Hello,

We fit out inspection vans, and one water company has asked us for a way to look inside its drained steel mains, which run from 600 to 1200 mm bore. We need a tethered four-wheel camera crawler, 20 a year. You would build it in your own small machine shop. That volume bears one simple mould at most, and one fitter should be able to assemble and repair it.

The operator must see any point of the wall, so the view has to roll all the way round and swing at least 100° to either side. In 600 and 700 mm mains the camera must reach the pipe's axis. He also needs light, and a view astern for backing out. The crawler corrects its line but never turns round.

It goes in level on a hoist, through an opening of 900 x 600 mm. Two people carry it, so 30 kg is the limit. Design the lifting point for 520 N. It should travel at 20 m/min and pull 150 N, which is our tether's drag at 250 m. If it dies, we haul it out backwards by its rope with up to 580 N.

Our reel and console stay. The tether is 8 mm thick, with two supply cores, an RS-485 pair and a balanced video pair, and a 3 mm wire rope runs beside it. You get 48 V DC, and up to 70 V when the console makes up for cable drop. Running draw is 220 W at most, and the supply trips at 10 A.

The pipes are rusty and hold standing water: IP68, at 2 m depth. We want to hear of a leak before it does damage. Whatever stands highest will hit the roof with 200 N from ahead. The front camera takes knocks of 100 N downward. Anything within reach at the tail gets used as a handle, with 200 N downward.

Regards

The designer's answer:

**What a round pipe does to four wheels**

The bore sets the layout. Flat-treaded wheels in a round pipe stand on their outer edges. With those edges 163 mm from the middle, the crawler rides 300 − √(300² − 163²) = 48 mm above the invert at 600 mm bore, and 23 mm at 1200. To put the camera on the axis it must stand 252 mm above the wheels' own floor line in a 600 main, and 310 mm in a 700. A fixed mast can't do both, so the camera needs a lift.

I take 220 mm wheels, which leave 72 mm under the belly. The machine is 369 mm wide over the axle screws. A steered axle would need linkages and room beside the body. Driving each side separately needs neither, and it is enough to correct the line. It would turn poorly on the spot: the tyres' sideways drag is about 0.8 × 245 N × 0.16 m = 31 N m, while the 246 mm track gives them only 24 N m to work with. The brief never asks for that.

**Two motors in a narrow body**

At 25 kg and a friction of 0.8 the tyres slip at 196 N. The drive should reach that and need not do much more. Four motors, one per wheel, would have to lie two abreast, and two 35 mm motors need 70 mm in a room that is 56 mm wide. So two 90 W gear motors lie end to end on the centre line. Each drives one axle through a 15:30 bevel pair, and a chain takes the drive to the other axle on that side.

A motor gives 8 N m at 70 rpm. That makes about 15 N m per side at 35 rpm, or 15/0.11 = 136 N per side and 24 m/min. At the 22 N m peak the chain pulls 22/0.02304 = 955 N, against 4.4 kN breaking load for 05B-1.

A worm drive would hold on slopes but would lock the wheels during a rescue. Planetary and bevel gears can be driven backwards. Even if they jam, the tyres slide at about 200 N, or 196/0.84 = 233 N where a 600 main wedges them, well under the rope's 580 N.

The chain has only 2 mm to spare round its loop. It therefore goes in already laid round its two sprockets, and the axles are pushed through afterwards. An acetal rail carries the lower run. An acetal shoe presses on the upper run, set by two screws that reach outside through the deck.

Each axle runs in two 6003 bearings, in a carrier that reaches into the hollow wheel. This brings the outer bearing within 42 mm of the tyre's middle. In a pipe the wheel stands on its outer edge, 82 mm from that bearing. If one wheel takes the whole 520 N there, the 17 mm axle sees 520 × 82/482 = 88 MPa. The axles are stainless 420, hardened and ground where two lip seals run with grease between them.

The wheels are turned aluminium drums, cones and discs. The one mould goes to the tread: a 40 mm natural rubber band, used twice on each wheel, makes 160 a year. Seven screws hold each band, so a worn one is replaced alone.

**Keeping water out, and knowing when it gets in**

The body is milled from one 6061 block, and the electronics sit in a separate milled box above it. Boards in the body would make it longer, and a fitter would have to reach past chains to get at them. Body and box share 0.5 bar of dry nitrogen, against 0.2 bar of water at 2 m. A pressure sensor reports a leak while gas is still going out.

The pressure lifts the deck with 59 × 389 × 0.05 = 1.15 kN. With the hoist's 520 N on top, that is about 0.21 kN on average for eight M4 screws. The lifting eye sits in the box lid over the centre of mass. Pressure and hoist together load each of the lid's front screws with about 0.41 kN.

Head and rear camera are only purged dry. Their many small seals would make a standing pressure hard to keep. Humidity sensors watch the head, and a desiccant sachet lies behind each camera.

With no gas to lose, a leak in the rear camera or in the can of the lift's motor would go unheard, so each has a humidity sensor of its own, wired to the control board. The can is closed in workshop air, whose damp could raise a false alarm in a cold main, so it gets a sachet too. Its sensor shares the encoder's supply and needs one more core, which lies in the middle of the lead's other six, and a seventh pin on the connector. The rear camera's sensor takes two more cores, and its connector's seven pins are enough.

**Lift, roll and tilt**

A single arm would tip the camera by as much as it rises, so a link under the arm keeps the head level. The 200 mm arm swings from 0 to 60° and carries the camera from 178 to 351 mm above the wheels' floor line.

Two kilograms at 200 mm need 3.9 N m, plus a little for the arm. The motor gives 1 N m × 30 × 0.31 = 9.3 N m through a worm whose lead angle is 4°, so it holds without a brake. Because a worm can't give way to a knock, its wheel is clamped between sprung faces and slips at about 16 N m.

Roll and tilt have the same kind of clutch, slipping at about 1.0 and 0.5 N m. Their motors give 0.65 and 0.3 N m. The main load there is seal drag, which I have to measure. A 12-way slip ring lets the head roll endlessly, and tilt runs to 120° either way between stops.

The roll bearings are two 6804 side by side, with centres 7 mm apart. A 100 N knock at the ball loads the front one with 1.1 kN, and at the lens with 1.7 kN, against a static rating of 2.3 kN. That is the price of a short head.

The lamp stands highest. 200 N at its top acts 78 mm above the block, and its 7 mm neck with a 2.5 mm bore sees about 480 MPa. The stem is therefore 420, hardened and tempered to QT800, which yields at 600 MPa or more.

At the tail, 200 N on the lens hood bends the 3 mm shelf: 200 × 58.8/108 = 109 MPa, comfortable for 6061-T6, which yields at 240 MPa.

**Power and leads**

A bought converter takes 36 to 75 V and gives 24 V, so the console's 70 V is safe. Both drives at full rating take 182 W, and lift, lamps, cameras and LED bar about 19 W more. At an assumed 92 % efficiency that is about 218 W at the inlet, before the logic and the head's motors. With both motor bridges at their limits the draw is 14.5 A × 24 V = 348 W, or about 8 A at 48 V, still under the trip.

The tether ends in a gland whose cores are potted. One harness climbs from the deck to the box. The five connectors on the box have different keys, so none can be swapped.

**Building and opening it**

Rails and chains go in first, then axles, motors and the lead tray. The deck closes the body, and box and lift are built up on it. Head, tail and wheels are finished on the bench and bolted on. For service, the two leads to the tail are unplugged and eight screws free the deck with box and lift still on it, and the motor leads are long enough to let it rise.

**Against the brief**

- 600 to 1200 mm bore: met. Fully raised in a 600 main, the lamp's top is at 544 mm.
- Camera on the axis at 600 and 700: met, with the arm at 22° and 41°. From about 770 mm bore upward it stays below the axis.
- View: the ranges are met, with endless roll and 120° of tilt each way; that the motors overcome the seals is to be tested. An LED bar and a camera look astern.
- Light: a lamp and an LED ring round the lens serve the front camera; their brightness is to be tested.
- Opening of 900 x 600: met. It is 801 mm long with the arm down, and 844 mm with the tow link stretched out behind.
- 30 kg: about 25 kg by estimate, to be weighed.
- 20 m/min: met, 24 at rated motor speed.
- 150 N pull: to be tested. It needs a friction of 0.61, and in a round pipe the outer tread bands do most of the work. Slime is the risk; if it slips, ballast up to the 30 kg limit would lower that to 0.51.
- 580 N haul: met, but for the rope clip's grip, which is to be tested. Eye and link are rated at 1.37 kN, and each of the two M6 screws takes 290 N, of the 4.2 kN that the softest A2 grade bears.
- 520 N hoist: met. If the four deck screws nearest the box carried pressure and hoist alone, each would take 0.42 kN, against 8.78 × 210 = 1.84 kN for an M4 in the softest A2 grade. The eye is rated at 1.37 kN. That it hangs level is to be tested.
- Roof, knocks and handling: strength met by calculation, with the lamp stem and the roll bearings the tightest; the slim fill valve, tucked between tow eye and LED bar, is to be tested. 200 N at its mouth puts 200 × 32/33.7 = 190 MPa in its 7 mm neck even if that were solid, so its bore and brass must be checked first, or a guard added. The centre of mass lies 180 mm ahead of the rear axle, so at full height the crawler rears up at 245 × 180/496 = 89 N on the lamp, or 62 N with the tether's full drag. The head must come down before a step in the roof. Since the operator may see the step too late, the control board cuts both drives' forward pull when its inclinometer shows the nose lifting, and leaves him reverse to back out; the angle has to be found by test.
- 220 W: to be tested. Both drives at full rating with everything else on would pass it, but without ballast the tyres slip at 233 N even in a 600 main, before the drives reach their rated 272 N. That draws about (182 × 233/272 + 19)/0.92 = 190 W, before the logic and the head's motors.
- 48 to 70 V and the 10 A trip: met, with a 36 to 75 V converter and about 8 A at the bridges' limits.
- IP68 at 2 m: to be tested. Head, rear camera and the can of the lift's motor hold no pressure, and are the weaker rooms.
- Leak warning: missed in part. Body and box report a leak by their pressure, and head, rear camera and the can of the lift's motor by humidity. The LED bar is potted only behind its board: the 3 mm gap between board and lenses holds air and has no sensor, so a leak there shows only when the bar's light fails. This stays open: the gap must be filled with clear resin, or get a sensor. No other room holds air: the lift's angle sensor is potted, and the gear room is packed with grease.
- Reel and console kept: not shown. The console's video standard and RS-485 commands must be asked of the buyer, and cameras and control board matched to them.
- Tooling: met, one mould.
- One fitter: to be tried on the first machine.

Two trade-offs remain. Changing a chain means drawing two axles. The tail's M6 holes leave only 1.4 mm of wall under their drill points, so their depth must be watched.

design.py (build123d, millimetres) builds the pieces and their assembly, and ends with product, the parts list, where each made piece names the folder of its shop programs. Its other words: bodies: what moves as one, the first standing still; joins: how the copies of a body hold; joints: a tree, each at 0 in the pose drawn; stops: copies that meet at the end of a range; loops: pins that close a linkage; couples: gears, screws, belts and cables; rolls: how it runs on the floor; cables: drawn only; order: each copy with the way it comes from, and how far; show: about six seconds of the product at work; along: threaded on before the wire is fixed; carries: the load of its use; yearly: how many are made in a year; spec: the ratings, loads, sizes and flows of such a product; drives: what moves each axis; tools: tool points with their payload. Part 1 of 6:

FILE: design.py
"""Tethered four-wheel pipe inspection crawler.

x is to the right, y forward, z up; the rear axle stands over the origin.
Axes: right wheels, left wheels, lift, pan (the head's roll) and tilt.
"""
import math
from collections import namedtuple
from functools import cache

from build123d import *


# ---------------------------------------------------------------- fits and standard parts
SLIP = 0.04  # a spigot or sliding shaft is this much under its bore
PRESS = 0.02  # the hole for a dowel pin is this much under it
LOOSE = 0.15  # a spigot between two milled pieces is this much under its bore
BOND = 0.03  # play of a seat for retaining compound
SEAT = 0.01  # k6 seat of a ball bearing
PUSH_SEAT = 0.01  # a g6 seat, which enters its ball bearing by hand, is this much under the bore
GEAR_PLAY = 0.05  # backlash of a spur gear
LEAD = 0.5  # lead-in chamfer
PCB = 1.6
PITCH = {1.6: 0.35, 2: 0.4, 2.5: 0.45, 3: 0.5, 4: 0.7, 5: 0.8, 6: 1, 8: 1.25}
CLEAR = {1.6: 1.8, 2: 2.4, 2.5: 2.9, 3: 3.4, 4: 4.5, 5: 5.5, 6: 6.6, 8: 8.5}
CAP_HEAD = {2: (3.8, 1.5), 2.5: (4.5, 2), 3: (5.5, 2.5), 4: (7, 3), 5: (8.5, 4)}  # ISO 4762: across, key
BUTTON_HEAD = {2.5: (4.7, 1.4, 1.5), 3: (5.7, 1.65, 2), 4: (7.6, 2.2, 2.5), 5: (9.5, 2.75, 3), 6: (10.5, 3.3, 4), 8: (14, 4.4, 5)}  # ISO 7380: across, high, key
SUNK_KEY = {1.6: 0.9, 3: 2, 4: 2.5}
SUNK_HEAD = 2.24  # ISO 10642: the head is this many diameters across
Bearing = namedtuple("Bearing", "number bore outside width")
Motor = namedtuple("Motor", "gear_d gear_l can_d can_l encoder_l boss_d boss_l shaft_d shaft_l circle screw screws deep")
Gland = namedtuple("Gland", "thread flats high cable")
DiscSpring = namedtuple("DiscSpring", "outside bore thick free nested")
Clutch = namedtuple("Clutch", "seat flats plate_d plate spring fitted")  # a gear that is free on its seat, between a shoulder and a sprung plate on flats
Connector = namedtuple("Connector", "pins amps key cable")
GLAND_PITCH, GLAND_THREAD = 1.5, 10
GLAND_12, GLAND_16, GLAND_20 = Gland(12, 14, 19, 6.5), Gland(16, 19, 22, 9.5), Gland(20, 24, 24, 13)
LOCKNUT, STUD, STANDOFF_FLATS = 3, 6, 5.5  # a gland's locknut; a standoff's stud
GROMMET = (8, 5, 12, 1.8)  # hole, bore, outside, flange
DESICCANT, PURGE = (18, 9, 5), 3  # a sachet of 0.5 g; the thread of a purge port

# ---------------------------------------------------------------- wheels; an _X is a distance from the middle of the robot
WHEEL_D = 220
AXLE_Z = WHEEL_D / 2
WHEELBASE = 319
RIM_D, RIM_BORE, RIM_X = 195, 179, 83
BAND_BORE = 191  # stretched 2 % on its rim
BAND_W, BAND_BASE_D, BAND_RIB, BAND_RIB_D = 40, 205, 1.5, 211
RIM_W = 2 * BAND_W
KNOBS, KNOB_CORNER, KNOB_ROOT = 14, 2.8, 101
KNOB_DRAFT, KNOB_FOOT = 20, 1
MIDDLE_KNOB = [(-10.5, 13), (0, 11.5), (10.5, 13), (9.5, 1), (5, -13), (-5, -13), (-9.5, 1)]  # across, along the band
EDGE_KNOB = [(2, -2), (10, -4.5), (15, -11), (25, -14), (25, 9), (11, 12), (5, 6)]
MIDDLE_KNOB_AT, EDGE_KNOB_AT = 10, 23  # degrees from a tread screw
TREAD_SCREWS = KNOBS // 2
BAND_STAGGER = 1.5 * 360 / KNOBS
FLANGE_D, RIM_CIRCLE, RIM_SCREWS, RIM_SPIGOT = 200, 187, 6, 3
CONE_X, CONE_SMALL, CONE_LARGE, CONE_FLANGE = 38, 106, 172, 7
CONE_BORE, CONE_LIP, CONE_WALL = 70, 4, 4.5
SPIGOT_BORE = 171
DISC_FLANGE, DISC_HIGH, DISC_DOME_D, DISC_FACE_D, DISC_WAIST = 4, 17, 176, 90, (70, 12.5)
DISC_WEB = 6
DRAIN_D, DRAIN_CIRCLE, DRAINS = 10, 160, 6  # the wheel empties, and is rinsed, through its disc
DISC_X = RIM_X + RIM_W
HUB_CIRCLE, HUB_SCREWS = 52, 6
HUB_L, HUB_D, HUB_FLANGE_D, HUB_FLANGE, HUB_PILOT_D, HUB_PILOT = 34, 32, 64, 8, 30, 2
HUB_X = DISC_X + DISC_HIGH - DISC_WEB - HUB_L

# ---------------------------------------------------------------- body and deck
BODY_W, BODY_H, BODY_TOP = 72, 72, 144
BODY_END, BODY_CHAMFER = 50, 6  # beyond each axle
BODY_L = WHEELBASE + 2 * BODY_END
MIDDLE_Y = WHEELBASE / 2
ROOM_W, ROOM_L, ROOM_R, FLOOR_Z = 56, 386, 8.5, 82
GUIDE_W, GUIDE_DEEP, GUIDE_L = 18, 1.5, 300  # groove for the motor brackets' tongues
CORD, CORD_REBATE, CORD_DEEP, CORD_GROOVE = 2, 1.5, 2.6, (2.7, 1.5)  # squeezed 25 %, in a rebate or in a face groove
MOUTH_L, MOUTH_ANGLE = 1.3, 20  # lead-in of a rebate that goes on over its O-ring, ISO 3601-2
MOUTH_FLARE = MOUTH_L * math.tan(math.radians(MOUTH_ANGLE))
DECK, DECK_SPIGOT, DECK_PLAY = 6, 4, 0.1
DECK_RELIEF = 1  # the deck ends so far short of the body's rear face, on which the tail bracket seals
DECK_TOP = BODY_TOP + DECK
DECK_SCREW_X, DECK_SCREW_Y = 32.5, (-8, 40, 328, 360)  # clear of box and lift, so the deck lifts off with both on it
PLINTH_W, PLINTH_Y, PLINTH_R, PLINTH_Z = 56, (77, 310), 6, 168
PLINTH_CORD, GAS_WAY, GAS_WAY_Y = (48, 116, 5), 8, -36  # the gas way lets the body's nitrogen into the box
LEAD_PLUG, LEAD_PLUG_AT = (12, 26, 9), (7, 88)  # the motors' plugs under the deck
HARNESS_AT = (-10, 8)
TRAY_W, TRAY_Y, TRAY_Z, TRAY_H, TRAY_WALL, TRAY_NECK, TRAY_WINGS = 34, (-32, 292), 128, 11.5, 1.2, (6, 18), (72, 273)  # the neck, x and y, passes the rear bevel wheel
TRAY_WINDOW, TRAY_SCREW_Y, TRAY_FOOT = (26, 31), 31, 8

# ---------------------------------------------------------------- wheel drive
AXLE_BEARING = Bearing(6003, 17, 35, 10)
INNER_BEARING_X, OUTER_BEARING_X = 32, 76
AXLE_D, AXLE_COLLAR, AXLE_LAND_X, AXLE_THREAD = 16, 21, 106, 14
DRIVE_AXLE_X, IDLE_AXLE_X, AXLE_END_X = -0.5, 16, HUB_X + HUB_L + HUB_PILOT
KEY, KEY_DEEP, KEYWAY_TOP = 5, 3, 10.3  # DIN 6885, 5 x 5
HUB_KEY, DRIVE_KEY, IDLE_KEY = (155, 25), (17, 28), (24.5, 15)  # middle, length of the keyway
AXLE_CLIP_GROOVE, AXLE_CLIP = 15.2, 1  # DIN 471 16 x 1
CARRIER_X, CARRIER_L, CARRIER_D, CARRIER_SPIGOT, CARRIER_FLANGE_D, CARRIER_FLANGE = ROOM_W / 2, 76, 44, 45, 68, 7
CARRIER_CIRCLE, CARRIER_LIP, CARRIER_LIP_BORE = 58, 2, 22
CARRIER_CLIP_GROOVE, CARRIER_CLIP = 37, 1.5  # DIN 472 35 x 1.5
CARRIER_RING, CARRIER_RING_Z = 42, 4.5
AXLE_SEAL = (17, 30, 7)  # DIN 3760
RING, RING_GROOVE_W, RING_GROOVE = 1.5, 2, 1.2  # 1.5 mm O-rings and their grooves
CHAIN_PITCH, ROLLER, CHAIN_INSIDE, CHAIN_PLATE, CHAIN_HIGH, CHAIN_PIN, CHAIN_W = 8, 5, 3, 0.85, 7.1, 2.3, 8.6  # ISO 606 05B-1
SPROCKET_TEETH, SPROCKET_D, SPROCKET_T, SPROCKET_HUB, SPROCKET_NOSE = 18, 49.5, 2.8, 25, 22.6
SPROCKET_R = CHAIN_PITCH / 2 / math.sin(math.pi / SPROCKET_TEETH)
SPROCKET_X, CHAIN_X = 18.5, 22.5
LINKS, RAIL_RAMP, SHOE_RAMP, SHOE_FLAT = 98, 7, 6, 2  # in pitches: the lower run climbs onto a rail, and a shoe presses the upper run down
CHAIN_RUN = (LINKS - SPROCKET_TEETH) // 2
RUN_SLACK = CHAIN_RUN * CHAIN_PITCH - WHEELBASE
RAIL_FOOT = RAIL_RAMP * CHAIN_PITCH - RUN_SLACK / 2
RAIL_LIFT = math.sqrt((RAIL_RAMP * CHAIN_PITCH) ** 2 - RAIL_FOOT ** 2)
LONG_RAMP, RAMPS = CHAIN_RUN - SHOE_RAMP - SHOE_FLAT, WHEELBASE - SHOE_FLAT * CHAIN_PITCH
SHOE_FOOT = (RAMPS ** 2 + (SHOE_RAMP ** 2 - LONG_RAMP ** 2) * CHAIN_PITCH ** 2) / (2 * RAMPS)
SHOE_PUSH = math.sqrt((SHOE_RAMP * CHAIN_PITCH) ** 2 - SHOE_FOOT ** 2)
RAIL_W, RAIL_L, RAIL_H, RAIL_SCREWS, RAIL_SINK = 9, 200, 8.8, 120, 0.4
SHOE_L, SHOE_H, SHOE_NOSE, SHOE_SCREWS, SHOE_SOCKET, JACK_L = 28, 9, (7, 2), 14, (4.9, 6), 40
SHOE_Y, SHOE_Z = round(SHOE_FOOT + SHOE_FLAT * CHAIN_PITCH / 2), AXLE_Z + SPROCKET_R - SHOE_PUSH + CHAIN_HIGH / 2
BEVEL_MODULE, BEVEL_PINION, BEVEL_WHEEL, BEVEL_FACE = 1.5, 15, 30, 8
BEVEL_HUB_X, BEVEL_WEB_X, BEVEL_HUB, PINION_HUB, PINION_TOE, PINION_END, PINION_SCREW_Y = 2, 9.5, 26, 18, 16.2, 42, 38.5
PINION_BUSH = (PINION_HUB, 20, 8)  # bore, outside, length: it takes the teeth's side load off the gear head
DRIVE_MOTOR = Motor(32, 40, 35, 60, 10, 19, 2, 8, 21, 26, 3, 4, 6)
MOTOR_Y, MOTOR_KEY, MOTOR_KEY_L, MOTOR_KEY_Z, MOTOR_KEY_DEEP = 45, 2, 14, 13, 1.2
MOTOR_PLUG = (7, 20)  # from the motor's axis
BRACKET_W, BRACKET_T, BRACKET_TOP, BRACKET_SCREW, BRACKET_ACCESS = 35, 18, 16.5, (14, 36), 5

# ---------------------------------------------------------------- tail
TAIL_T, TAIL_SEAM_Z, TAIL_SCREW = 10, 98, (19, 108)
TAIL_Y = -BODY_END - TAIL_T
SHELF, SHELF_R = 3, 5.5
TOW_H, TOW_SCREW_X = 20, 25
TOW_Z = TAIL_SEAM_Z - TOW_H / 2
EYE_OUTER, EYE_INNER, EYE_COLLAR, EYE_SHANK = 36, 20, 20, 13  # DIN 580 M8
VALVE_Z, VALVE_L, VALVE_THREAD, VALVE_PASSAGE = 116, 36, 8, 4  # its mouth stands clear over the tow eye
VALVE_RING, TETHER_RING, EYE_RELIEF = 9, 17, 9
ELBOW_AT, ELBOW_D, ELBOW_OFF, ELBOW_REACH, ELBOW_BORE, TETHER_PASSAGE = (-12, 132), 18, 13, 30, 11, 14
ELBOW_THREAD = 8  # it ends inside the tail bracket, clear of the body
TAIL_PLUG, SIGNAL_PLUG, TAIL_PLUGS_X, TAIL_PLUGS_Y = (10.2, 21, 5.2), (9, 16, 4.5), (-10.3, -0.2), -14  # power and signals; they lie in the lead tray
BAR_W, BAR_H, BAR_L, BAR_Y = 90, 21, 24, -110
BAR_TOP_R, BAR_UNDER_R, BAR_EDGE, LED_MOUTH = 1.5, 4, 1, 0.6
BAR_Z = DECK_TOP - SHELF - BAR_H / 2
LEDS, LED_PITCH, LED_LENS = 6, 13, 8
BAR_SCREW_X, BAR_SCREW_Y = 41.5, (5, 19)
BAR_WALL, BAR_ROOM, BAR_ROOM_R, BAR_COVER, BAR_COVER_SCREW, BAR_LEAD_X = 8, (76, 15), 3.5, 1.5, 2.5, 14
LED_BOARD, LED_SPACER, LED_SCREW_X, POTTING = (74, 13), 3, 26, 9
CAMERA_W, CAMERA_CORNER, CAMERA_L, CAMERA_BACK, CAMERA_Y = 76, 8, 65, 5, -85
FOOT_W, FOOT_L, FOOT_H, FOOT_Y, FOOT_SCREW_X = 26, 24, 7, -72, 7
CAMERA_Z = DECK_TOP + FOOT_H + CAMERA_W / 2
CAMERA_BORE, CAMERA_WALL, CAMERA_SCREWS, CAMERA_GLAND_X, CAMERA_SPIGOT = 56, 6, 56, 12, 4
HOOD_D, HOOD_L, HOOD_BORE, LENS_HOLE = 61, 33, 38, 30
WINDOW_D, WINDOW, WINDOW_SEAT, HOOD_THREAD, HOOD_GAP, HOOD_RELIEF = 42, 3, 16, 46, 0.8, 2.5  # the hood stops on the glass, short of the case
WINDOW_RING, CAMERA_PURGE_AT, CAMERA_SACHET_AT = 34, (-20, 0), (-6, 0)
CAMERA_SENSOR_AT, HUMIDITY_BOARD, HUMIDITY_CHIP = (0, 16), (10, 6), (4, 1.2)
MODULE_W, MODULE_HOLES, MODULE_STANDOFF, MODULE_LENS_D, MODULE_LENS_L = 34, 28, 35, 20, 38

# ---------------------------------------------------------------- tether end
SLEEVE_TOP, SLEEVE_END = Vector(-12, -134, 101), Vector(14, -250, 18)
SLEEVE_D, SLEEVE_TIP_D, COLLAR_L = 21, 13, 11
COLLAR_BORE, TETHER_SOCKET_L, COUPLING_END, COUPLING_BORE = 8.4, 12, 26, 15  # the connector that parts the crawler from its reel
BARB_D, BARB_L, BARB = 14, 7, 0.6
CLAMP_AT, CLAMP_W, CLAMP_T = 38, 9, 0.7
CLAMP_LOOP, CLAMP_WIRE, CLAMP_SQUEEZE = 8, 3, 0.6
CLAMP_LUG = (SLEEVE_D + CLAMP_LOOP) / 2 + CLAMP_WIRE - LEAD
TOW_LINK_L, TOW_LINK_W, TOW_LINK_WIRE, TOW_LINK_GATE = 80, 24, 6, (9, 18)
ROPE_CLIP_AT, ROPE_CLIP_WAY = Vector(20, -205, 52), Vector(8, -14, -12)
TETHER_D, ROPE_D, GUARD_HOSE, LED_SLEEVE = 8, 3, 17, 9
TIE_W, TIE_T, TIE_BITE, TIE_HEAD = 4.8, 1.2, 0.3, (5, 4.5, 7)
LEADS_TIE_AT, LEADS_APART, HOSE_END, HOSE_WAY, ARM_TIE_AT = (19.5, 36, 231), 8, Vector(-8, 18, 258), Vector(0.15, 0.6, 0.8), (128, 26)

# ---------------------------------------------------------------- electronics box
BOX_W, BOX_Z, BOX_H, BOX_R = 130, PLINTH_Z, 79, 8
BOX_L, BOX_Y, BOX_WALL, BOX_FLOOR, BOX_ROOM_R, LEDGE_GAP = 140, 142, 4, 5, 10.5, 84
BOX_FLANGE_W, BOX_FLANGE_OUT, BOX_FLANGE, BOX_FLANGE_R, BOX_SCREW_X = 133, 10, 6, 5, 57
BOX_EDGE, LID_EDGE, SEAM = 3, 1.5, 0.6
LID, LID_SPIGOT, LID_PLAY, LID_RIB = 7, 5, 0.2, 3
LIFTING_EYE_Y, LIFTING_BOSS = 180, 24  # over the centre of mass, so that the crawler is lowered level
BOX_CORD, BOX_REBATE, BOX_REBATE_DEEP = 3, 2.1, 4
TURRET_W, TURRET_L, TURRET_Y, TURRET_H, TURRET_R, TURRET_ROOM_W, TURRET_ROOM_R = 128, 50, 82, 39, 5, 115, 5.25
SOCKET_Z, SOCKET_PITCH, SOCKET_D, SOCKET_HOLES, SOCKET_FLANGE, SOCKET_T, SOCKET_BACK = 273, 38, 22, 23, 29, 3, 14
PLUG_RING, PLUG_D, PLUG_L, BOOT_WALL, BOOT_L = 26, 20, 26, 2.5, 8
# Each has its own key angle, so that no plug enters another's socket, and a seal for its own cable
CAMERA_LINE, HARNESS_LINE, LED_LINE, HEAD_LINE, LIFT_LINE = Connector(7, 13, 60, 9), Connector(19, 7.5, 110, 13), Connector(3, 13, 160, 5), Connector(7, 13, 210, 6), Connector(7, 13, 260, 4)
FLOOR_WINDOW, FLOOR_SCREWS = (40, 84, 5.5), (28, 98)
CONVERTER, CONVERTER_HOLES = (36.8, 57.9, 12.7), (26.2, 47.2)  # quarter brick
CONVERTER_ROWS, CONVERTER_PITCH, CONVERTER_PINS, CONVERTER_PIN_L, PIN_PLAY = 50.8, 3.81, (1, 1.5), 4.6, 0.4  # DOSA quarter brick: input ahead, output behind
BRAKE, BRAKE_AT, BRAKE_HOLE, BRAKE_LEGS = (15.8, 21, 5), (-51.5, 146), 5.3, (10.2, 6)  # the braking resistor, TO-247, on the left ledge
BOARD, BOARD_HOLES, BOARD_Y, BOARD_STANDOFF, LEDGE_STANDOFF = (110, 62), (100, 52), 110, 25, 10
LEDGE = CONVERTER[2]  # the inlet board lies level on converter and ledges
BOARD_Z = BOX_Z + LEDGE + LEDGE_STANDOFF
DRIVE_APRON = 16  # the drive board reaches so far out from under the control board, and has its sockets there
INLET_L, INLET_Y, INLET_TONGUE, INLET_PLUG, OUTLET_PLUG = 28, 190, (82, 68), (34, -22), (-34, -10)  # its tongue lies on the converter
PLUGS_Y, POWER_PLUG_X, MOTOR_PLUG_X, LINK_PLUG_X, SIDE_PLUG_X, LIFT_PLUG_X, HEAD_PLUG = 40, -34, 16, 35, 44, -28, (-30, -5)  # sockets on the two boards
LOOP_Y, LOOP_Z = 180, 239  # the lid's leads run forward under it, and turn back here
SENSOR_GLAND_AT = (40, 228)

# ---------------------------------------------------------------- lift; sizes from its pivot
PIVOT_Y, PIVOT_Z, ARM, ARM_ANGLE, ARM_RANGE = 262, 205, 200, 40, (0, 60)
BAR_GAP, ARM_T, ARM_W, TOP_BOLT, TOP_WASHER = 22, 4, 20, 8, (6.4, 12, 1.6)
ARM_HUB_R, ARM_HUB_L, ARM_SCREWS, ARM_GUIDE_AT = 12, 60, (22, 50), 90
STOP_PIN, STOP_PIN_L, STOP_PIN_X, STOP_R, STOP_ANGLE, STOP_PLAY, HORN_R, HORN = 8, 45, -20, 20, 140, 0.05, 24, 32  # a horn of the hub meets the pin at each end of the range
ARM_GUIDE, ARM_GUIDE_EYE, ARM_GUIDE_HOLE, ARM_GUIDE_MOUTH = (12, 32), 16, 9, 5.5  # the head's lead is pushed in through the mouth
LINK_AT, LINK_T, LINK_W, LINK_EYE, LINK_PIN, LINK_BUSH, LINK_SLOT = (14, -28), 6, 10, 14, 6, 8, 6.4
TOWER_LEFT, TOWER_FOOT, TOWER_RIGHT, TOWER_GAP, TOWER_BACK, TOWER_FRONT, TOWER_TOE, TOWER_TOP = -56, -36, 28, 16, -37, 34, 48, 53
TOWER_PAD, CHEEK_Y, CHEEK_TOP, CHEEK_R, TOWER_R, DRIFT_HOLE = 17, (-28, 18), 22, 12, 8.5, 5
TOWER_SCREWS = [(-9, -31), (9, -31), (-22, 42), (22, 32)]
WORM_PLAY, WHEEL_THROAT = 0.04, 1  # backlash of the worm, and of its wheel; how far the wheel's teeth rise round the worm
WORM_MODULE, WORM_D, WORM_TEETH, WORM_X, WORM_L, WORM_NECK, WORM_BORE, WHEEL_FACE = 1.5, 21, 30, -36, 26, 13, 17, 12
WORM_Z = (WORM_D + WORM_MODULE * WORM_TEETH) / 2
WORM_HELIX = math.degrees(math.atan(WORM_MODULE / WORM_D))
WORM_BEARING, WORM_BEARING_Z, WORM_SCREW_Z, GREASE_PLUG = Bearing(7000, 10, 26, 8), (-30.5, 22), -19.5, 6  # angular contact, face to face
WORM_SHIM = (19, 25.9, 0.5)  # picked from 0.34 to 0.9 by the measured gap, for 0 to 0.02 of end play
LIFT_CLUTCH = Clutch(16, 12.5, 36, 3, DiscSpring(31.5, 16.3, 1.75, 2.45, 2), 3.9)  # 4.5 kN on two greased faces: it slips at 16 N m
CLUTCH_COLLAR, CLUTCH_NUT, CLUTCH_END_X = (38, 4), (15, 25, 5), -55  # the nut is a KM 2
GEAR_ROOM_D, GEAR_ROOM_X, CROSS_PIN, CROSS_PIN_L = 52, -25.5, 4, 22
GEAR_LID, GEAR_LID_SPIGOT, GEAR_LID_RECESS, GEAR_LID_BOSS, GEAR_LID_CIRCLE = 5, 4, 42, (22, 8.5), 61
LIFT_SHAFT_D, LIFT_SHAFT_X, LIFT_BUSH, LIFT_SEAL = 12, (-61.5, 24.8), (12, 14, 7, 20), (12, 19, 5)
LIFT_MOTOR = Motor(28, 33, 27.7, 38, 10, 16, 2, 6, 20, 22, 3, 4, 5)
MOUNT_W, MOUNT_T, MOUNT_HOLES, MOUNT_PILOT_D, MOUNT_PILOT, MOUNT_WEB, MOUNT_D, MOUNT_L = 39, 6, 32, 30, 3, 4, 34, 18
CAN_THREAD, CAN_THREAD_L, CAN_RING, CAN_RING_Z, CAN_L, CAN_END = 36, 7, 31.5, -20, 92, 6
CAN_SENSOR_AT, CAN_SACHET_AT = (0, 6.5), (0, -7.2)  # on the motor's back, on either side of its lead
SENSOR_D, SENSOR_T, SENSOR_HOLES, MAGNET, MAGNET_CAP = 20, 8, 26, (6, 3), 0.8  # the magnet lies sunk in the shaft, under a cap of epoxy
BLOCK_W, BLOCK_Z, BLOCK_CROWN, TONGUE_W, TONGUE_Z, BLOCK_Y, BLOCK_FILLET = 36, (13, 40), 3.5, 19.8, -37, (-10, 24), 3.5
TOP_BUSH = (8, 10, 5.5, 15)  # bore, outside, length, flange
PASSAGE_Z, PASSAGE_D, BLOCK_SCREW_X, BLOCK_SCREW_Z, BONDED_SEAL = -13, 8, 6.5, (-4, -21), (4.1, 7, 1)
LEAD_BUSH = (6.2, PASSAGE_D - 0.05, 10, 11)  # bore, outside, length, flange

# ---------------------------------------------------------------- lamp; sizes from the middle of its dome
LAMP_D, LAMP_AT, STEM_D, STEM_L, STEM_PIN, STEM_SEAT, STEM_SCREW_Z = 56, (12, 87), 18, 15, 7, 26, 30
LAMP_SHOULDER, LAMP_MOUTH, LAMP_THREAD, LAMP_BORE, LAMP_FLOOR, LAMP_PORT = 22, 31, 52, 44, 12, 16.5
LAMP_GLASS, BEZEL_D, BEZEL_LIP, LAMP_BOARD_D, LAMP_SCREW_X = (50, 3), 57, 3, 42, 16
STEM_THREAD, STEM_THREAD_L, STEM_PIN_L, STEM_BORE, STEM_FILLET, STEM_GROOVE, LAMP_WAY = 10, 8, 21, 2.5, 2.5, (0.5, 4.5), 8
LAMP_GLASS_Z = LAMP_MOUTH + 0.3  # it floats on its O-ring
FINE, RELIEF = 1, 1.6  # pitch of the fine threads, and the undercut behind them

# ---------------------------------------------------------------- head; an _S is a distance forward of the back plate's rear face
HEAD_D, HEAD_Z, HEAD_CIRCLE, HEAD_SCREW_ANGLE, PURGE_AT = 86, -27, 77, -26, (-21, 2)
HEAD_PLATE, HEAD_SPIGOT, HEAD_FLANGE, HEAD_TUBE, HEAD_BORE, HEAD_TAPER_S, HEAD_NOSE_D, HEAD_END_S = 5, 4, 9, 72, 64, 71, 46, 93
BULKHEAD_S, BULKHEAD, BULKHEAD_POSTS, HEAD_STANDOFF, HEAD_BOARD_R, HEAD_BOARD_EDGE = 52, 3, (-7, 24), 25, 30, 11
BULKHEAD_VENT, BULKHEAD_VENT_X, ROTOR_SLIT = 5, -16, 2  # gas ways, which make one room of housing, fork and ball
PAN_PLUG, SLIP_PLUG_X = (3, -14), 6.5  # on the head board
PAN_MODULE, PAN_PINION, PAN_GEAR, PAN_GEAR_S, PAN_FACE, PAN_GEAR_ROOM, PAN_PINION_ROOM = 0.6, 18, 54, 62, 5, 38, 16
PAN_CENTRES = PAN_MODULE * (PAN_PINION + PAN_GEAR) / 2
PAN_BEARING, PAN_BEARING_S, PAN_SEAL, PAN_SEAL_S = Bearing(6804, 20, 32, 7), 71, (25, 35, 6), 87
PAN_SEAL_LEAD, PAN_WEB_BORE = (22.4, 3), 28  # the shaft's lead-in for the lip, DIN 3760: from this diameter, over this length
HEAD_CLIP_GROOVE, HEAD_CLIP, HEAD_CLIP_LUG = 33.7, 1.2, 5.4  # DIN 472 32 x 1.2
PAN_SHAFT_S, PAN_BORE, PAN_FLANGE_D, PAN_FLANGE, PAN_PILOT_D, PAN_PILOT, PAN_CIRCLE = 55.5, 8, 38, 4, 14, 2, 30
PAN_CLUTCH, PAN_NUT, PAN_HUB_D = Clutch(17, 15.5, 28, 1, DiscSpring(27.7, 17.3, 0.4, 1, 5), 2.25), (20, 2.5), 26  # 370 N on two greased faces, friction 0.127: it slips at 1.03 N m
PAN_NOSE_D, PAN_NOSE_L = 22, 1.4  # the gear's nose turns inside the circlip's lugs
ROTOR_SLEEVE = (7.4, 12, 6)  # the slip ring's rotor floats in it
PAN_MOTOR = Motor(16, 22, 16, 17, 3, 7, 1, 3, 12, 11, 2, 2, 3)
SLIP_D, SLIP_L, SLIP_FLANGE_D, SLIP_FLANGE, SLIP_HOLES, SLIP_ROTOR = 12.5, 20, 24, 2, 19, 7
FORK_S, FORK_BASE, FORK_W, FORK_GAP, FORK_H, FORK_R, FORK_FILLET, TILT_S = 98, 13, 74, 56, 40, 18, 5.5, 152
CHANNEL_W, CHANNEL_DEEP, CROSS_HOLE, CROSS_HOLE_Z, FORK_COVER, COVER_SCREWS, COVER_LAND = 17.4, 5, 5, 7.5, 3.5, (29, 44), 0.9
FORK_PLUG, FORK_PLUG_Z = (9, 16, 4.5), 30
BALL_D, BALL_HALF, BALL_SPLIT, BALL_BORE, BALL_ROOM, CAP_RING_BORE, CAP_SPIGOT, CAP_CIRCLE, CAP_SCREW_SEAT, CAP_SCREW_ROOM = 70, 27, 16, 48, 18.5, 44, 4, 56.6, 18, 6
TILT_BEARING, DRIVE_TRUNNION_D = Bearing(688, 8, 16, 5), 10  # on the right
TRUNNION_BEARING, TRUNNION_D, TRUNNION_HEAD_D, TRUNNION_BORE, TRUNNION_SLOT = Bearing(6802, 15, 24, 5), 16, 20, 11, 6  # on the left: the fork plug passes its bore
TRUNNION_TIP, TRUNNION_PITCH, TRUNNION_TONGUE, TRUNNION_WASHER, TRUNNION_SEAT, TRUNNION_THREAD_L, TILT_MAGNET = 10, 0.75, (9.6, 6.5), (4.3, 12, 1), 34, 8, (4, 3)  # the drive trunnion
TILT_MODULE, TILT_PINION, TILT_GEAR, TILT_FACE, TILT_GEAR_Z, TILT_BOSS = 0.5, 12, 60, 3.5, 14.5, 10.4
TILT_CENTRES = TILT_MODULE * (TILT_PINION + TILT_GEAR) / 2
TILT_CLUTCH, TILT_NUT = Clutch(8, 6.5, 16, 1, DiscSpring(16, 8.2, 0.6, 1.05, 1), 0.75), (11, 2)  # 375 N on two greased faces, friction 0.127: it slips at 0.52 N m
TILT_PLATE_X, TILT_PLATE, TILT_POSTS, TILT_SPACER, TILT_RANGE = 12, 2, (-10.5, 15.5), 4.5, 120
TILT_STOP_R, TILT_STOP_GROOVE, TILT_STOP, DOG = 12, (3.9, 2.5), (5, 12), (3.5, 2.5)  # a dog-point screw in the fork runs in a groove of the cap
BALL_BOARD_R, BALL_BOARD_EDGE, BALL_PLUGS = 22.5, 11, {"fork": (6.5, 0), "camera": (0, 17), "ring": (0, -17), "motor": (-8, 0)}
BALL_SACHET_Y = 17
N20, N20_GEARS, N20_HOLES, N20_SHAFT, SHAFT_FLAT = (10, 12, 29), 12.5, 9, (3, 10), 0.5  # with the long gear train of the 1000:1
NOSE_SEAT, NOSE_D, NOSE_SHOULDER, NOSE_FLOOR, NOSE_MOUTH, NOSE_THREAD, NOSE_BORE, NOSE_LIP = 31.5, 44, 2, 4.5, 8.7, 40, 32, 1.5
NOSE_SPIGOT, NOSE_CIRCLE, NOSE_RING, NOSE_WAY, NOSE_GLASS = (18, 4), 22, 26, 2.5, (38, 2)
NOSE_GLASS_Z = NOSE_MOUTH + 0.3  # it floats on its O-ring
NOSE_L = NOSE_GLASS_Z + NOSE_GLASS[1] + NOSE_LIP
NOSE_CAMERA, CAMERA_FLAT, RING_LEDS_D = (16, 26), 0.6, 24  # the flat sets the camera upright
BARREL_D, BARREL_FLANGE_D, BARREL_BORE, BARREL_STEP, LENS_GLASS = 18, 20, 14, 1, (16, 2)  # a black barrel parts the camera's window from the light ring's
LENS_GASKET, LENS_GAP = (12, 17.5, 1), 0.7  # black foam between camera and barrel, as cut and squeezed

UP, DOWN = (Align.CENTER, Align.CENTER, Align.MIN), (Align.CENTER, Align.CENTER, Align.MAX)


# ================================================================ features
def facing(origin, way, x_dir=None):
    """A place at origin whose z points along way."""
    return Location(Plane(origin, x_dir=x_dir, z_dir=way))


def circle_of(d, count, start=0, z=0):
    """Places on a pitch circle about z."""
    return [Rot(0, 0, start + k * 360 / count) * Pos(d / 2, 0, z) for k in range(count)]


def grid_of(across, along, z=0):
    """The four corners of a rectangle about z."""
    return [Pos(i * across / 2, j * along / 2, z) for j in (-1, 1) for i in (-1, 1)]


def section(*corners):
    """Half the section of a turned piece: corners (r, z), or (r, z, chamfer)."""
    with BuildSketch(Plane.XZ) as half:
        with BuildLine():
            Polyline(*[c[:2] for c in corners], close=True)
        make_face()
        for r, z, edge in (c for c in corners if len(c) > 2):
            chamfer(half.vertices().sort_by_distance((r, z, 0))[0], edge)
    return half.sketch


def drilled(d, deep):
    """A hole that goes down from each current location."""
    Cylinder(d / 2, deep, align=DOWN, mode=Mode.SUBTRACT)


def bored(d, deep, lead=LEAD):
    """A seat with a lead-in."""
    drilled(d, deep)
    Cone(d / 2, d / 2 + lead, lead, align=DOWN, mode=Mode.SUBTRACT)


def tap_drill(d, pitch):
    return round(d - pitch + 0.01, 1) if d > 3 else round(d - pitch, 2)


def tapped(d, deep, pitch=None):
    """A blind thread, with the tap drill running on two pitches under it."""
    pitch = pitch or PITCH[d]
    drilled(d, deep)
    drilled(tap_drill(d, pitch), deep + 2 * pitch)


def countersunk(d, deep, under=0):
    """Clearance hole for an ISO 10642 screw whose head lies so far under the face."""
    drilled(CLEAR[d], deep)
    Cone(d / 2, SUNK_HEAD * d / 2 + under, (SUNK_HEAD - 1) * d / 2 + under, align=DOWN, mode=Mode.SUBTRACT)


def keyway(width, top, length):
    """Keyway of a hub, toward +x, from z = 0."""
    Box(top, width, length, align=(Align.MIN, Align.CENTER, Align.MIN), mode=Mode.SUBTRACT)


def flats(clutch, start, end):
    """The two flats of a shaft on which a clutch plate slides."""
    with Locations(*[(0, j * (clutch.flats + clutch.seat - SLIP) / 2, start) for j in (-1, 1)]):
        Box(2 * clutch.seat, clutch.seat, end - start, align=UP, mode=Mode.SUBTRACT)


def clutch_plate(clutch):
    with BuildPart() as plate:
        with BuildSketch(mode=Mode.PRIVATE) as hole:
            Circle(clutch.seat / 2 + 0.1)
            Rectangle(2 * clutch.seat, clutch.flats + 0.1, mode=Mode.INTERSECT)
        with BuildSketch():
            Circle(clutch.plate_d / 2)
            add(hole.sketch, mode=Mode.SUBTRACT)
        extrude(amount=clutch.plate)
    return plate.part


def flank(module, teeth, backlash, shift=0):
    """(radius, half the tooth's angle in degrees) at the root, and at three points up a 20 degree involute."""
    pitch = module * teeth / 2
    base, root, tip = pitch * math.cos(math.radians(20)), pitch + shift - 1.25 * module, pitch + shift + module
    unrolled = lambda r: math.tan(a := math.acos(min(base / r, 1))) - a
    half = lambda r: math.degrees((math.pi * module / 2 + 2 * shift * math.tan(math.radians(20)) - backlash) / (2 * pitch) + unrolled(pitch) - unrolled(r))
    foot = max(base, root + 0.1 * module)
    return [(r, half(r)) for r in (root, foot, (foot + tip) / 2, tip)]


def polar(r, angle):
    return r * math.cos(math.radians(angle)), r * math.sin(math.radians(angle))


def gear_outline(module, teeth, backlash, plane=Plane.XY, shift=0):
    """Outline of a spur gear with a tooth on +x."""
    side = flank(module, teeth, backlash, shift)
    step = 360 / teeth
    with BuildSketch(plane) as outline:
        with BuildLine():
            for k in range(teeth):
                rise, fall = ([polar(r, k * step + way * a) for r, a in side] for way in (-1, 1))
                Line(*rise[:2])
                ThreePointArc(*rise[1:])
                RadiusArc(rise[3], fall[3], -side[3][0])
                ThreePointArc(*fall[:0:-1])
                Line(*fall[1::-1])
                RadiusArc(fall[0], polar(side[0][0], (k + 1) * step - side[0][1]), -side[0][0])
        make_face()
    return outline.sketch


def bevel_point(teeth, mate, height, toward_apex=0):
    """(r, z) of a point that stands height over a bevel gear's pitch cone; the apex is the origin."""
    cone, reach = math.atan2(teeth, mate), BEVEL_MODULE * math.hypot(teeth, mate) / 2
    k = 1 - toward_apex / reach
    return k * (reach * math.sin(cone) + height * math.cos(cone)), k * (reach * math.cos(cone) - height * math.sin(cone))


def bevel_gap(teeth, mate):
    """The room between two teeth of a bevel gear, on +x."""
    slant = math.cos(math.atan2(teeth, mate))
    side = flank(BEVEL_MODULE, teeth / slant, 0.1)
    side.append((side[3][0] + BEVEL_MODULE / 2, side[3][1]))
    rays = [(bevel_point(teeth, mate, r - BEVEL_MODULE * teeth / slant / 2), 180 / teeth - a / slant) for r, a in side]
    heel = bevel_point(teeth, mate, 0)[1]
    with BuildPart() as gap:
        for z in (0.5 * heel, 1.25 * heel):
            with BuildSketch(Plane.XY.offset(z)):
                with BuildLine():
                    left, right = ([polar(r * z / along, way * a) for (r, along), a in rays] for way in (-1, 1))
                    Polyline(left[1], left[0], right[0], right[1])
                    ThreePointArc(*right[1:4])
                    Polyline(right[3], right[4], left[4], left[3])
                    ThreePointArc(*left[3:0:-1])
                make_face()
        loft(ruled=True)
    return gap.part


# ================================================================ hole patterns that two pieces share
DECK_SCREWS = [(i * DECK_SCREW_X, y - MIDDLE_Y) for i in (-1, 1) for y in DECK_SCREW_Y]
BOX_FLOOR_SCREWS = [(i * FLOOR_SCREWS[0] / 2, j * FLOOR_SCREWS[1] / 2) for i in (-1, 1) for j in (-1, 1)]
INLET_HOLES = [(i * BOARD_HOLES[0] / 2, 0) for i in (-1, 1)]
# The converter's pins 1 to 8 as (x, y, diameter): +in, on/off, -in; -out, -sense, trim, +sense, +out
PINS = [*[(k * CONVERTER_PITCH, CONVERTER_ROWS / 2, CONVERTER_PINS[0]) for k in (-2, 0, 2)], *[(k * CONVERTER_PITCH, -CONVERTER_ROWS / 2, CONVERTER_PINS[abs(k) // 2]) for k in (2, 1, 0, -1, -2)]]
TRAY_HOLES = [(0, TRAY_SCREW_Y), (0, WHEELBASE - TRAY_SCREW_Y)]
LEDGE_HOLES = [*[(p.position.X, BOARD_Y + p.position.Y) for p in grid_of(*BOARD_HOLES)], *[(x, INLET_Y) for x, _ in INLET_HOLES]]
LID_SCREWS = [(i * BOX_SCREW_X, j * (BOX_L + BOX_FLANGE_OUT) / 2) for j in (-1, 1) for i in (-1, 1)]
SHOE_HOLES = [(0, j * SHOE_SCREWS / 2) for j in (-1, 1)]
RAIL_HOLES = [(0, j * RAIL_SCREWS / 2) for j in (-1, 1)]
NOSE_HOLES = [(i * NOSE_CIRCLE / 2, 0) for i in (-1, 1)]
BAR_COVER_HOLES = [(i * BAR_SCREW_X, BAR_COVER_SCREW) for i in (-1, 1)]
LED_BOARD_HOLES = [(i * LED_SCREW_X, 0) for i in (-1, 1)]
LEDS_X = [(k - (LEDS - 1) / 2) * LED_PITCH for k in range(LEDS)]
LAMP_BOARD_HOLES = [(i * LAMP_SCREW_X, 0) for i in (-1, 1)]
HEAD_BLOCK_HOLES = [(i * BLOCK_SCREW_X, HEAD_Z - z) for z in BLOCK_SCREW_Z for i in (-1, 1)]
BULKHEAD_HOLES = [(BULKHEAD_POSTS[0], j * BULKHEAD_POSTS[1]) for j in (-1, 1)]
TILT_PLATE_HOLES = [(TILT_POSTS[0], j * TILT_POSTS[1]) for j in (-1, 1)]
TILT_MOTOR_HOLES = [(-TILT_CENTRES, j * N20_HOLES / 2) for j in (-1, 1)]
THROW = TILT_S - FORK_S
COVER_HOLES = [(i * COVER_SCREWS[0] / 2, z) for z in (CROSS_HOLE_Z, CROSS_HOLE_Z + COVER_SCREWS[1]) for i in (-1, 1)]
SOCKETS_X = [k * SOCKET_PITCH for k in (-1, 0, 1)]
BAND_ROWS = [(BAND_W / 2, 0), (1.5 * BAND_W, BAND_STAGGER)]  # middle of each band on the rim, and its turn


# ================================================================ wheels; z is the axle, outward
def make_tread_band():
    with BuildPart() as band:
        for outline, at in ((MIDDLE_KNOB, MIDDLE_KNOB_AT), (EDGE_KNOB, EDGE_KNOB_AT), ([(-u, v) for u, v in EDGE_KNOB[::-1]], EDGE_KNOB_AT)):
            with BuildPart(mode=Mode.PRIVATE) as knob:
                with BuildSketch(Plane((KNOB_ROOT, 0, 0), x_dir=(0, 0, 1), z_dir=(1, 0, 0))) as root:
                    with BuildLine():
                        Polyline(*outline, close=True)
                    make_face()
                    fillet(root.vertices(), KNOB_CORNER)
                    offset(amount=KNOB_FOOT)
                extrude(amount=WHEEL_D / 2 - KNOB_ROOT + 0.5, dir=(1, 0, 0), taper=KNOB_DRAFT)
                Cylinder(WHEEL_D / 2, BAND_W, rotation=(0, 0, 180), mode=Mode.INTERSECT)
            with PolarLocations(0, KNOBS, -at):
                add(knob.part)
        with BuildPart():
            with BuildSketch(Plane.XZ):
                with Locations((BAND_BORE / 2, 0)):
                    Rectangle((BAND_RIB_D - BAND_BORE) / 2, BAND_W, align=(Align.MIN, Align.CENTER))
                with Locations((BAND_BASE_D / 2, 0)):
                    Rectangle(BAND_W, BAND_W - 2 * BAND_RIB, align=(Align.MIN, Align.CENTER), mode=Mode.SUBTRACT)
            revolve(axis=Axis.Z)
        with Locations(*[p * Rot(0, 90, 0) for p in circle_of(BAND_BASE_D + 1, TREAD_SCREWS)]):
            drilled(CLEAR[4], BAND_BASE_D - BAND_BORE)
    return band.part


def make_rim_drum():
    with BuildPart() as drum:
        revolve(section((RIM_BORE / 2, 0, LEAD), (RIM_D / 2, 0, LEAD), (RIM_D / 2, RIM_W, LEAD), (RIM_BORE / 2, RIM_W, LEAD)), Axis.Z)
        with Locations(*[p * Rot(180, 0, 0) for p in circle_of(RIM_CIRCLE, RIM_SCREWS, 15)], *circle_of(RIM_CIRCLE, RIM_SCREWS, 15, RIM_W)):
            tapped(4, 10.5)
        with Locations(*[p * Rot(0, 90, 0) for z, turn in BAND_ROWS for p in circle_of(RIM_D, TREAD_SCREWS, turn, z)]):
            drilled(4, RIM_D - RIM_BORE)
    return drum.part


def make_hub_cone():
    face = RIM_X - CONE_X
    back, spigot = face - CONE_FLANGE, (RIM_BORE - 2 * SLIP) / 2
    inside = lambda z: CONE_SMALL / 2 + (CONE_LARGE - CONE_SMALL) / 2 * z / back - CONE_WALL
    with BuildPart() as cone:
        revolve(section((CONE_BORE / 2, 0, LEAD), (CONE_SMALL / 2, 0), (CONE_LARGE / 2, back), (FLANGE_D / 2, back, 1), (FLANGE_D / 2, face, LEAD), (spigot, face),
                        (spigot, face + RIM_SPIGOT, LEAD), (SPIGOT_BORE / 2, face + RIM_SPIGOT), (SPIGOT_BORE / 2, face - 2), (inside(CONE_LIP), CONE_LIP), (CONE_BORE / 2, CONE_LIP)), Axis.Z)
        with Locations(*circle_of(RIM_CIRCLE, RIM_SCREWS, 15, face)):
            drilled(CLEAR[4], CONE_FLANGE)
    return cone.part

def make_wheel_disc():
    web, spigot = DISC_HIGH - DISC_WEB, (RIM_BORE - 2 * SLIP) / 2
    with BuildPart() as disc:
        with BuildSketch(Plane.XZ):
            with BuildLine():
                ThreePointArc((DISC_DOME_D / 2, DISC_FLANGE), DISC_WAIST, (DISC_FACE_D / 2, DISC_HIGH))
                Polyline((DISC_FACE_D / 2, DISC_HIGH), (0, DISC_HIGH), (0, web + HUB_PILOT), (HUB_PILOT_D / 2, web + HUB_PILOT), (HUB_PILOT_D / 2, web + LEAD), (HUB_PILOT_D / 2 + LEAD, web), (DISC_FACE_D / 2, web))
                ThreePointArc((DISC_FACE_D / 2, web), (DISC_WAIST[0], DISC_WAIST[1] - DISC_WEB), (SPIGOT_BORE / 2, 0))
                Polyline((SPIGOT_BORE / 2, 0), (SPIGOT_BORE / 2, -RIM_SPIGOT), (spigot - LEAD, -RIM_SPIGOT), (spigot, LEAD - RIM_SPIGOT), (spigot, 0), (FLANGE_D / 2, 0),
                         (FLANGE_D / 2, DISC_FLANGE - 1), (FLANGE_D / 2 - 1, DISC_FLANGE), (DISC_DOME_D / 2, DISC_FLANGE))
            make_face()
        revolve(axis=Axis.Z)
        with Locations((0, 0, DISC_HIGH)):
            drilled(CLEAR[8], DISC_WEB)
        with Locations(*circle_of(HUB_CIRCLE, HUB_SCREWS, 30, DISC_HIGH)):
            drilled(CLEAR[5], DISC_WEB)
        with Locations(*circle_of(RIM_CIRCLE, RIM_SCREWS, 15, DISC_FLANGE)):
            drilled(CLEAR[4], DISC_FLANGE)
        with Locations(*circle_of(DRAIN_CIRCLE, DRAINS, 45, DISC_HIGH)):
            drilled(DRAIN_D, DISC_HIGH + RIM_SPIGOT)
    return disc.part


def make_wheel_hub():
    end, pilot = HUB_L + HUB_PILOT - 0.2, (HUB_PILOT_D - SLIP) / 2
    with BuildPart() as hub:
        revolve(section((AXLE_D / 2, 0, LEAD), (HUB_D / 2, 0, 1), (HUB_D / 2, HUB_L - HUB_FLANGE), (HUB_FLANGE_D / 2, HUB_L - HUB_FLANGE, LEAD), (HUB_FLANGE_D / 2, HUB_L, LEAD),
                        (pilot, HUB_L), (pilot, end, LEAD), (AXLE_D / 2, end)), Axis.Z)
        keyway(KEY, KEYWAY_TOP, end)
        with Locations(*circle_of(HUB_CIRCLE, HUB_SCREWS, 30, HUB_L)):
            drilled(5, HUB_FLANGE)
    return hub.part


# ================================================================ wheel drive
def axle(start, clip, key):
    """A stub axle, hardened and ground under its seals; z = 0 is the middle of the robot."""
    seat, land, collar = (AXLE_D - SLIP) / 2, (AXLE_BEARING.bore + SEAT) / 2, INNER_BEARING_X + AXLE_BEARING.width
    groove = clip - AXLE_CLIP - 0.1
    with BuildPart() as shaft:
        revolve(section((0, start), (seat, start, LEAD), (seat, groove), (AXLE_CLIP_GROOVE / 2, groove), (AXLE_CLIP_GROOVE / 2, clip), (seat, clip), (seat, INNER_BEARING_X), (land, INNER_BEARING_X + 1.5),
                        (land, collar), (AXLE_COLLAR / 2, collar), (AXLE_COLLAR / 2, OUTER_BEARING_X), (land, OUTER_BEARING_X), (land, AXLE_LAND_X - 1.5), (seat, AXLE_LAND_X),
                        (seat, AXLE_END_X, LEAD), (0, AXLE_END_X)), Axis.Z)
        with BuildSketch(Plane.YZ.offset(AXLE_D / 2 - KEY_DEEP)):
            for middle, length in (key, HUB_KEY):
                with Locations((0, middle)):
                    SlotOverall(length, KEY, rotation=90)
        extrude(amount=KEY, mode=Mode.SUBTRACT)
        with Locations((0, 0, AXLE_END_X)):
            tapped(8, AXLE_THREAD)
    return shaft.part


def make_drive_axle():
    return axle(DRIVE_AXLE_X, BEVEL_HUB_X, DRIVE_KEY)


def make_idle_axle():
    return axle(IDLE_AXLE_X, SPROCKET_X, IDLE_KEY)


def make_bearing_carrier():
    wall, spigot, seat = BODY_W / 2 - CARRIER_X, (CARRIER_SPIGOT - SLIP) / 2, AXLE_BEARING.outside / 2
    clip, shoulder = INNER_BEARING_X - CARRIER_X, OUTER_BEARING_X + AXLE_BEARING.width - CARRIER_X
    low, high, floor = CARRIER_RING_Z - RING_GROOVE_W / 2, CARRIER_RING_Z + RING_GROOVE_W / 2, CARRIER_SPIGOT / 2 - RING_GROOVE
    with BuildPart() as carrier:
        revolve(section((seat, 0, LEAD), (spigot, 0, 1), (spigot, low), (floor, low), (floor, high), (spigot, high), (spigot, wall), (CARRIER_FLANGE_D / 2, wall), (CARRIER_FLANGE_D / 2, wall + CARRIER_FLANGE, LEAD),
                        (CARRIER_D / 2, wall + CARRIER_FLANGE), (CARRIER_D / 2, CARRIER_L, 2), (CARRIER_LIP_BORE / 2, CARRIER_L), (CARRIER_LIP_BORE / 2, CARRIER_L - CARRIER_LIP),
                        (AXLE_SEAL[1] / 2, CARRIER_L - CARRIER_LIP), (AXLE_SEAL[1] / 2, shoulder, LEAD), (seat, shoulder), (seat, clip), (CARRIER_CLIP_GROOVE / 2, clip),
                        (CARRIER_CLIP_GROOVE / 2, clip - CARRIER_CLIP - 0.1), (seat, clip - CARRIER_CLIP - 0.1)), Axis.Z)
        with Locations(*circle_of(CARRIER_CIRCLE, 4, 45, wall + CARRIER_FLANGE)):
            drilled(CLEAR[5], CARRIER_FLANGE)
    return carrier.part


def make_sprocket():
    length, low, high = INNER_BEARING_X - SPROCKET_X, CHAIN_X - SPROCKET_X - SPROCKET_T / 2, CHAIN_X - SPROCKET_X + SPROCKET_T / 2
    seat = ROLLER / 2 + 0.1
    with BuildPart() as sprocket:
        revolve(section((AXLE_D / 2, 0, 0.3), (SPROCKET_HUB / 2, 0, LEAD), (SPROCKET_HUB / 2, low), (SPROCKET_D / 2, low, 0.8), (SPROCKET_D / 2, high, 0.8), (SPROCKET_HUB / 2, high),
                        (SPROCKET_HUB / 2, length - 1.2), (SPROCKET_NOSE / 2, length), (AXLE_D / 2, length, 0.3)), Axis.Z)
        with BuildSketch(mode=Mode.PRIVATE) as gap:  # a roller's seat and the two flanks that leave it
            with BuildLine():
                edge = Vector(SPROCKET_R, 0) + Vector(polar(seat, 115))
                out = edge + Vector(polar(4, 25))
                ThreePointArc(edge, (SPROCKET_R - seat, 0), (edge.X, -edge.Y))
                Polyline((edge.X, -edge.Y), (out.X, -out.Y), out, edge)
            make_face()
        with BuildSketch():
            with PolarLocations(0, SPROCKET_TEETH):
                add(gap.sketch)
        extrude(amount=length, mode=Mode.SUBTRACT)
        keyway(KEY, KEYWAY_TOP, length)
    return sprocket.part


def chain_run(*corners):
    """The pins from corner to corner, but for the last."""
    corners = [Vector(corner) for corner in corners]
    return [p + (q - p) * k / n for p, q in zip(corners, corners[1:]) for n in [round((q - p).length / CHAIN_PITCH)] for k in range(n)]


def make_chain():
    """Endless, round a sprocket at the origin and one at y = WHEELBASE; x is down."""
    half, rail, shoe = SPROCKET_TEETH // 2, SPROCKET_R - RAIL_LIFT, SHOE_PUSH - SPROCKET_R
    wrap = [Vector(polar(SPROCKET_R, k * 180 / half)) for k in range(half)]
    pins = [*chain_run((SPROCKET_R, 0), (rail, RAIL_FOOT), (rail, WHEELBASE - RAIL_FOOT), (SPROCKET_R, WHEELBASE)), *[Vector(0, WHEELBASE) + p for p in wrap],
            *chain_run((-SPROCKET_R, WHEELBASE), (shoe, SHOE_FOOT + SHOE_FLAT * CHAIN_PITCH), (shoe, SHOE_FOOT), (-SPROCKET_R, 0)), *[-p for p in wrap]]
    links = [Location((p + q) / 2, math.degrees(math.atan2(q.Y - p.Y, q.X - p.X))) for p, q in zip(pins, pins[1:] + pins[:1])]
    with BuildPart() as chain:
        for first, inside in ((0, CHAIN_INSIDE / 2), (1, CHAIN_INSIDE / 2 + CHAIN_PLATE + 0.1)):
            with BuildSketch(Plane.XY.offset(inside), Plane.XY.offset(-inside - CHAIN_PLATE)):
                with Locations(*links[first::2]):
                    SlotCenterToCenter(CHAIN_PITCH, CHAIN_HIGH)
            extrude(amount=CHAIN_PLATE)
        with Locations(*pins):
            Cylinder(ROLLER / 2, CHAIN_INSIDE)
            Cylinder(CHAIN_PIN / 2, CHAIN_W)
    return chain.part


def make_chain_shoe():
    """Two jack screws in the deck press it on the chain's upper run; z = 0 is its running face."""
    with BuildPart() as shoe:
        with BuildSketch(Plane.YZ):
            with BuildLine():
                Polyline((SHOE_L / 2 - SHOE_NOSE[0], 0), (SHOE_L / 2, SHOE_NOSE[1]), (SHOE_L / 2, SHOE_H), (-SHOE_L / 2, SHOE_H), (-SHOE_L / 2, SHOE_NOSE[1]), (SHOE_NOSE[0] - SHOE_L / 2, 0), close=True)
            make_face()
        extrude(amount=RAIL_W / 2, both=True)
        with Locations(*[(x, y, SHOE_H) for x, y in SHOE_HOLES]):
            bored(*SHOE_SOCKET)
    return shoe.part


def make_chain_rail():
    """Carries the chain's lower run clear of the floor."""
    with BuildPart() as rail:
        with BuildSketch():
            SlotOverall(RAIL_L, RAIL_W, rotation=90)
        extrude(amount=RAIL_H)
        chamfer(rail.faces().sort_by(Axis.Z)[-1].edges(), LEAD)
        with Locations(*[(x, y, RAIL_H) for x, y in RAIL_HOLES]):
            countersunk(3, RAIL_H, RAIL_SINK)  # the heads lie under the running face
    return rail.part


def make_bevel_wheel():
    at = lambda height, inward=0: bevel_point(BEVEL_WHEEL, BEVEL_PINION, height * BEVEL_MODULE, inward)
    gap = bevel_gap(BEVEL_WHEEL, BEVEL_PINION)
    with BuildPart() as wheel:
        revolve(section((AXLE_D / 2, BEVEL_WEB_X), (at(-1.9, BEVEL_FACE)[0], BEVEL_WEB_X), at(1, BEVEL_FACE), at(1), at(-2.5), (BEVEL_HUB / 2, at(-2.5)[1]),
                        (BEVEL_HUB / 2, SPROCKET_X), (AXLE_D / 2, SPROCKET_X, 0.3)), Axis.Z)
        with PolarLocations(0, BEVEL_WHEEL):
            add(gap, mode=Mode.SUBTRACT)
        revolve(section((AXLE_D / 2, BEVEL_HUB_X, 0.3), (BEVEL_HUB / 2, BEVEL_HUB_X, LEAD), (BEVEL_HUB / 2, BEVEL_WEB_X), (AXLE_D / 2, BEVEL_WEB_X)), Axis.Z)
        keyway(KEY, KEYWAY_TOP, SPROCKET_X)
    return wheel.part


def make_bevel_pinion():
    at = lambda height, inward=0: bevel_point(BEVEL_PINION, BEVEL_WHEEL, height * BEVEL_MODULE, inward)
    bore, gap = DRIVE_MOTOR.shaft_d / 2, bevel_gap(BEVEL_PINION, BEVEL_WHEEL)
    with BuildPart() as pinion:
        revolve(section((bore, PINION_TOE), (at(-1.8, BEVEL_FACE)[0], PINION_TOE), at(1, BEVEL_FACE), at(1), (PINION_HUB / 2, at(-1.7)[1]), (PINION_HUB / 2, PINION_END, LEAD), (bore, PINION_END, 0.3)), Axis.Z)
        with PolarLocations(0, BEVEL_PINION):
            add(gap, mode=Mode.SUBTRACT)
        keyway(MOTOR_KEY, bore + 1, PINION_END)
        with Locations(facing((0, -PINION_HUB / 2, PINION_SCREW_Y), (0, -1, 0))):
            drilled(4, PINION_HUB / 2)
    return pinion.part


def motor_holes(motor, z=0):
    return circle_of(motor.circle, motor.screws, 180 / motor.screws, z)


def gear_motor(motor, plug=None):
    """Case of a planetary gear motor with its encoder: the face lies on z = 0, the shaft points up."""
    gear, can, back = motor.gear_d / 2, motor.can_d / 2, -motor.gear_l - motor.can_l
    end, bore = back - motor.encoder_l, motor.shaft_d / 2 + 0.05
    with BuildPart() as case:
        revolve(section((0, -motor.deep), (bore, -motor.deep), (bore, motor.boss_l), ((motor.boss_d - SLIP) / 2, motor.boss_l, 0.3), ((motor.boss_d - SLIP) / 2, 0), (gear, 0, 0.4), (gear, 1 - motor.gear_l), (gear - 1, 1 - motor.gear_l),
                        (gear - 1, -motor.gear_l), (can, -motor.gear_l), (can, back, LEAD), (can - 1.5, back), (can - 1.5, end, LEAD), (0, end)), Axis.Z)
        with Locations(*motor_holes(motor)):
            drilled(motor.screw, motor.deep)
        if plug:
            with Locations((plug[0], plug[1] - 3, (back + end) / 2)):
                Box(8, 14, motor.encoder_l - 2)
    return case.part


def motor_shaft(motor, flat=0):
    with BuildPart() as shaft:
        revolve(section((0, 0.5 - motor.deep), (motor.shaft_d / 2, 0.5 - motor.deep), (motor.shaft_d / 2, motor.shaft_l, 0.3), (0, motor.shaft_l)), Axis.Z)
        if flat:
            with Locations((motor.shaft_d - flat, 0, motor.boss_l + 2)):
                Box(motor.shaft_d, motor.shaft_d, motor.shaft_l, align=UP, mode=Mode.SUBTRACT)
    return shaft.part


def make_drive_motor():
    return gear_motor(DRIVE_MOTOR, MOTOR_PLUG)


def make_drive_motor_shaft():
    with BuildPart() as shaft:
        add(motor_shaft(DRIVE_MOTOR))
        with BuildSketch(Plane.YZ.offset(DRIVE_MOTOR.shaft_d / 2 - MOTOR_KEY_DEEP)):
            with Locations((0, MOTOR_KEY_Z)):
                SlotOverall(MOTOR_KEY_L, MOTOR_KEY, rotation=90)
        extrude(amount=MOTOR_KEY, mode=Mode.SUBTRACT)
    return shaft.part
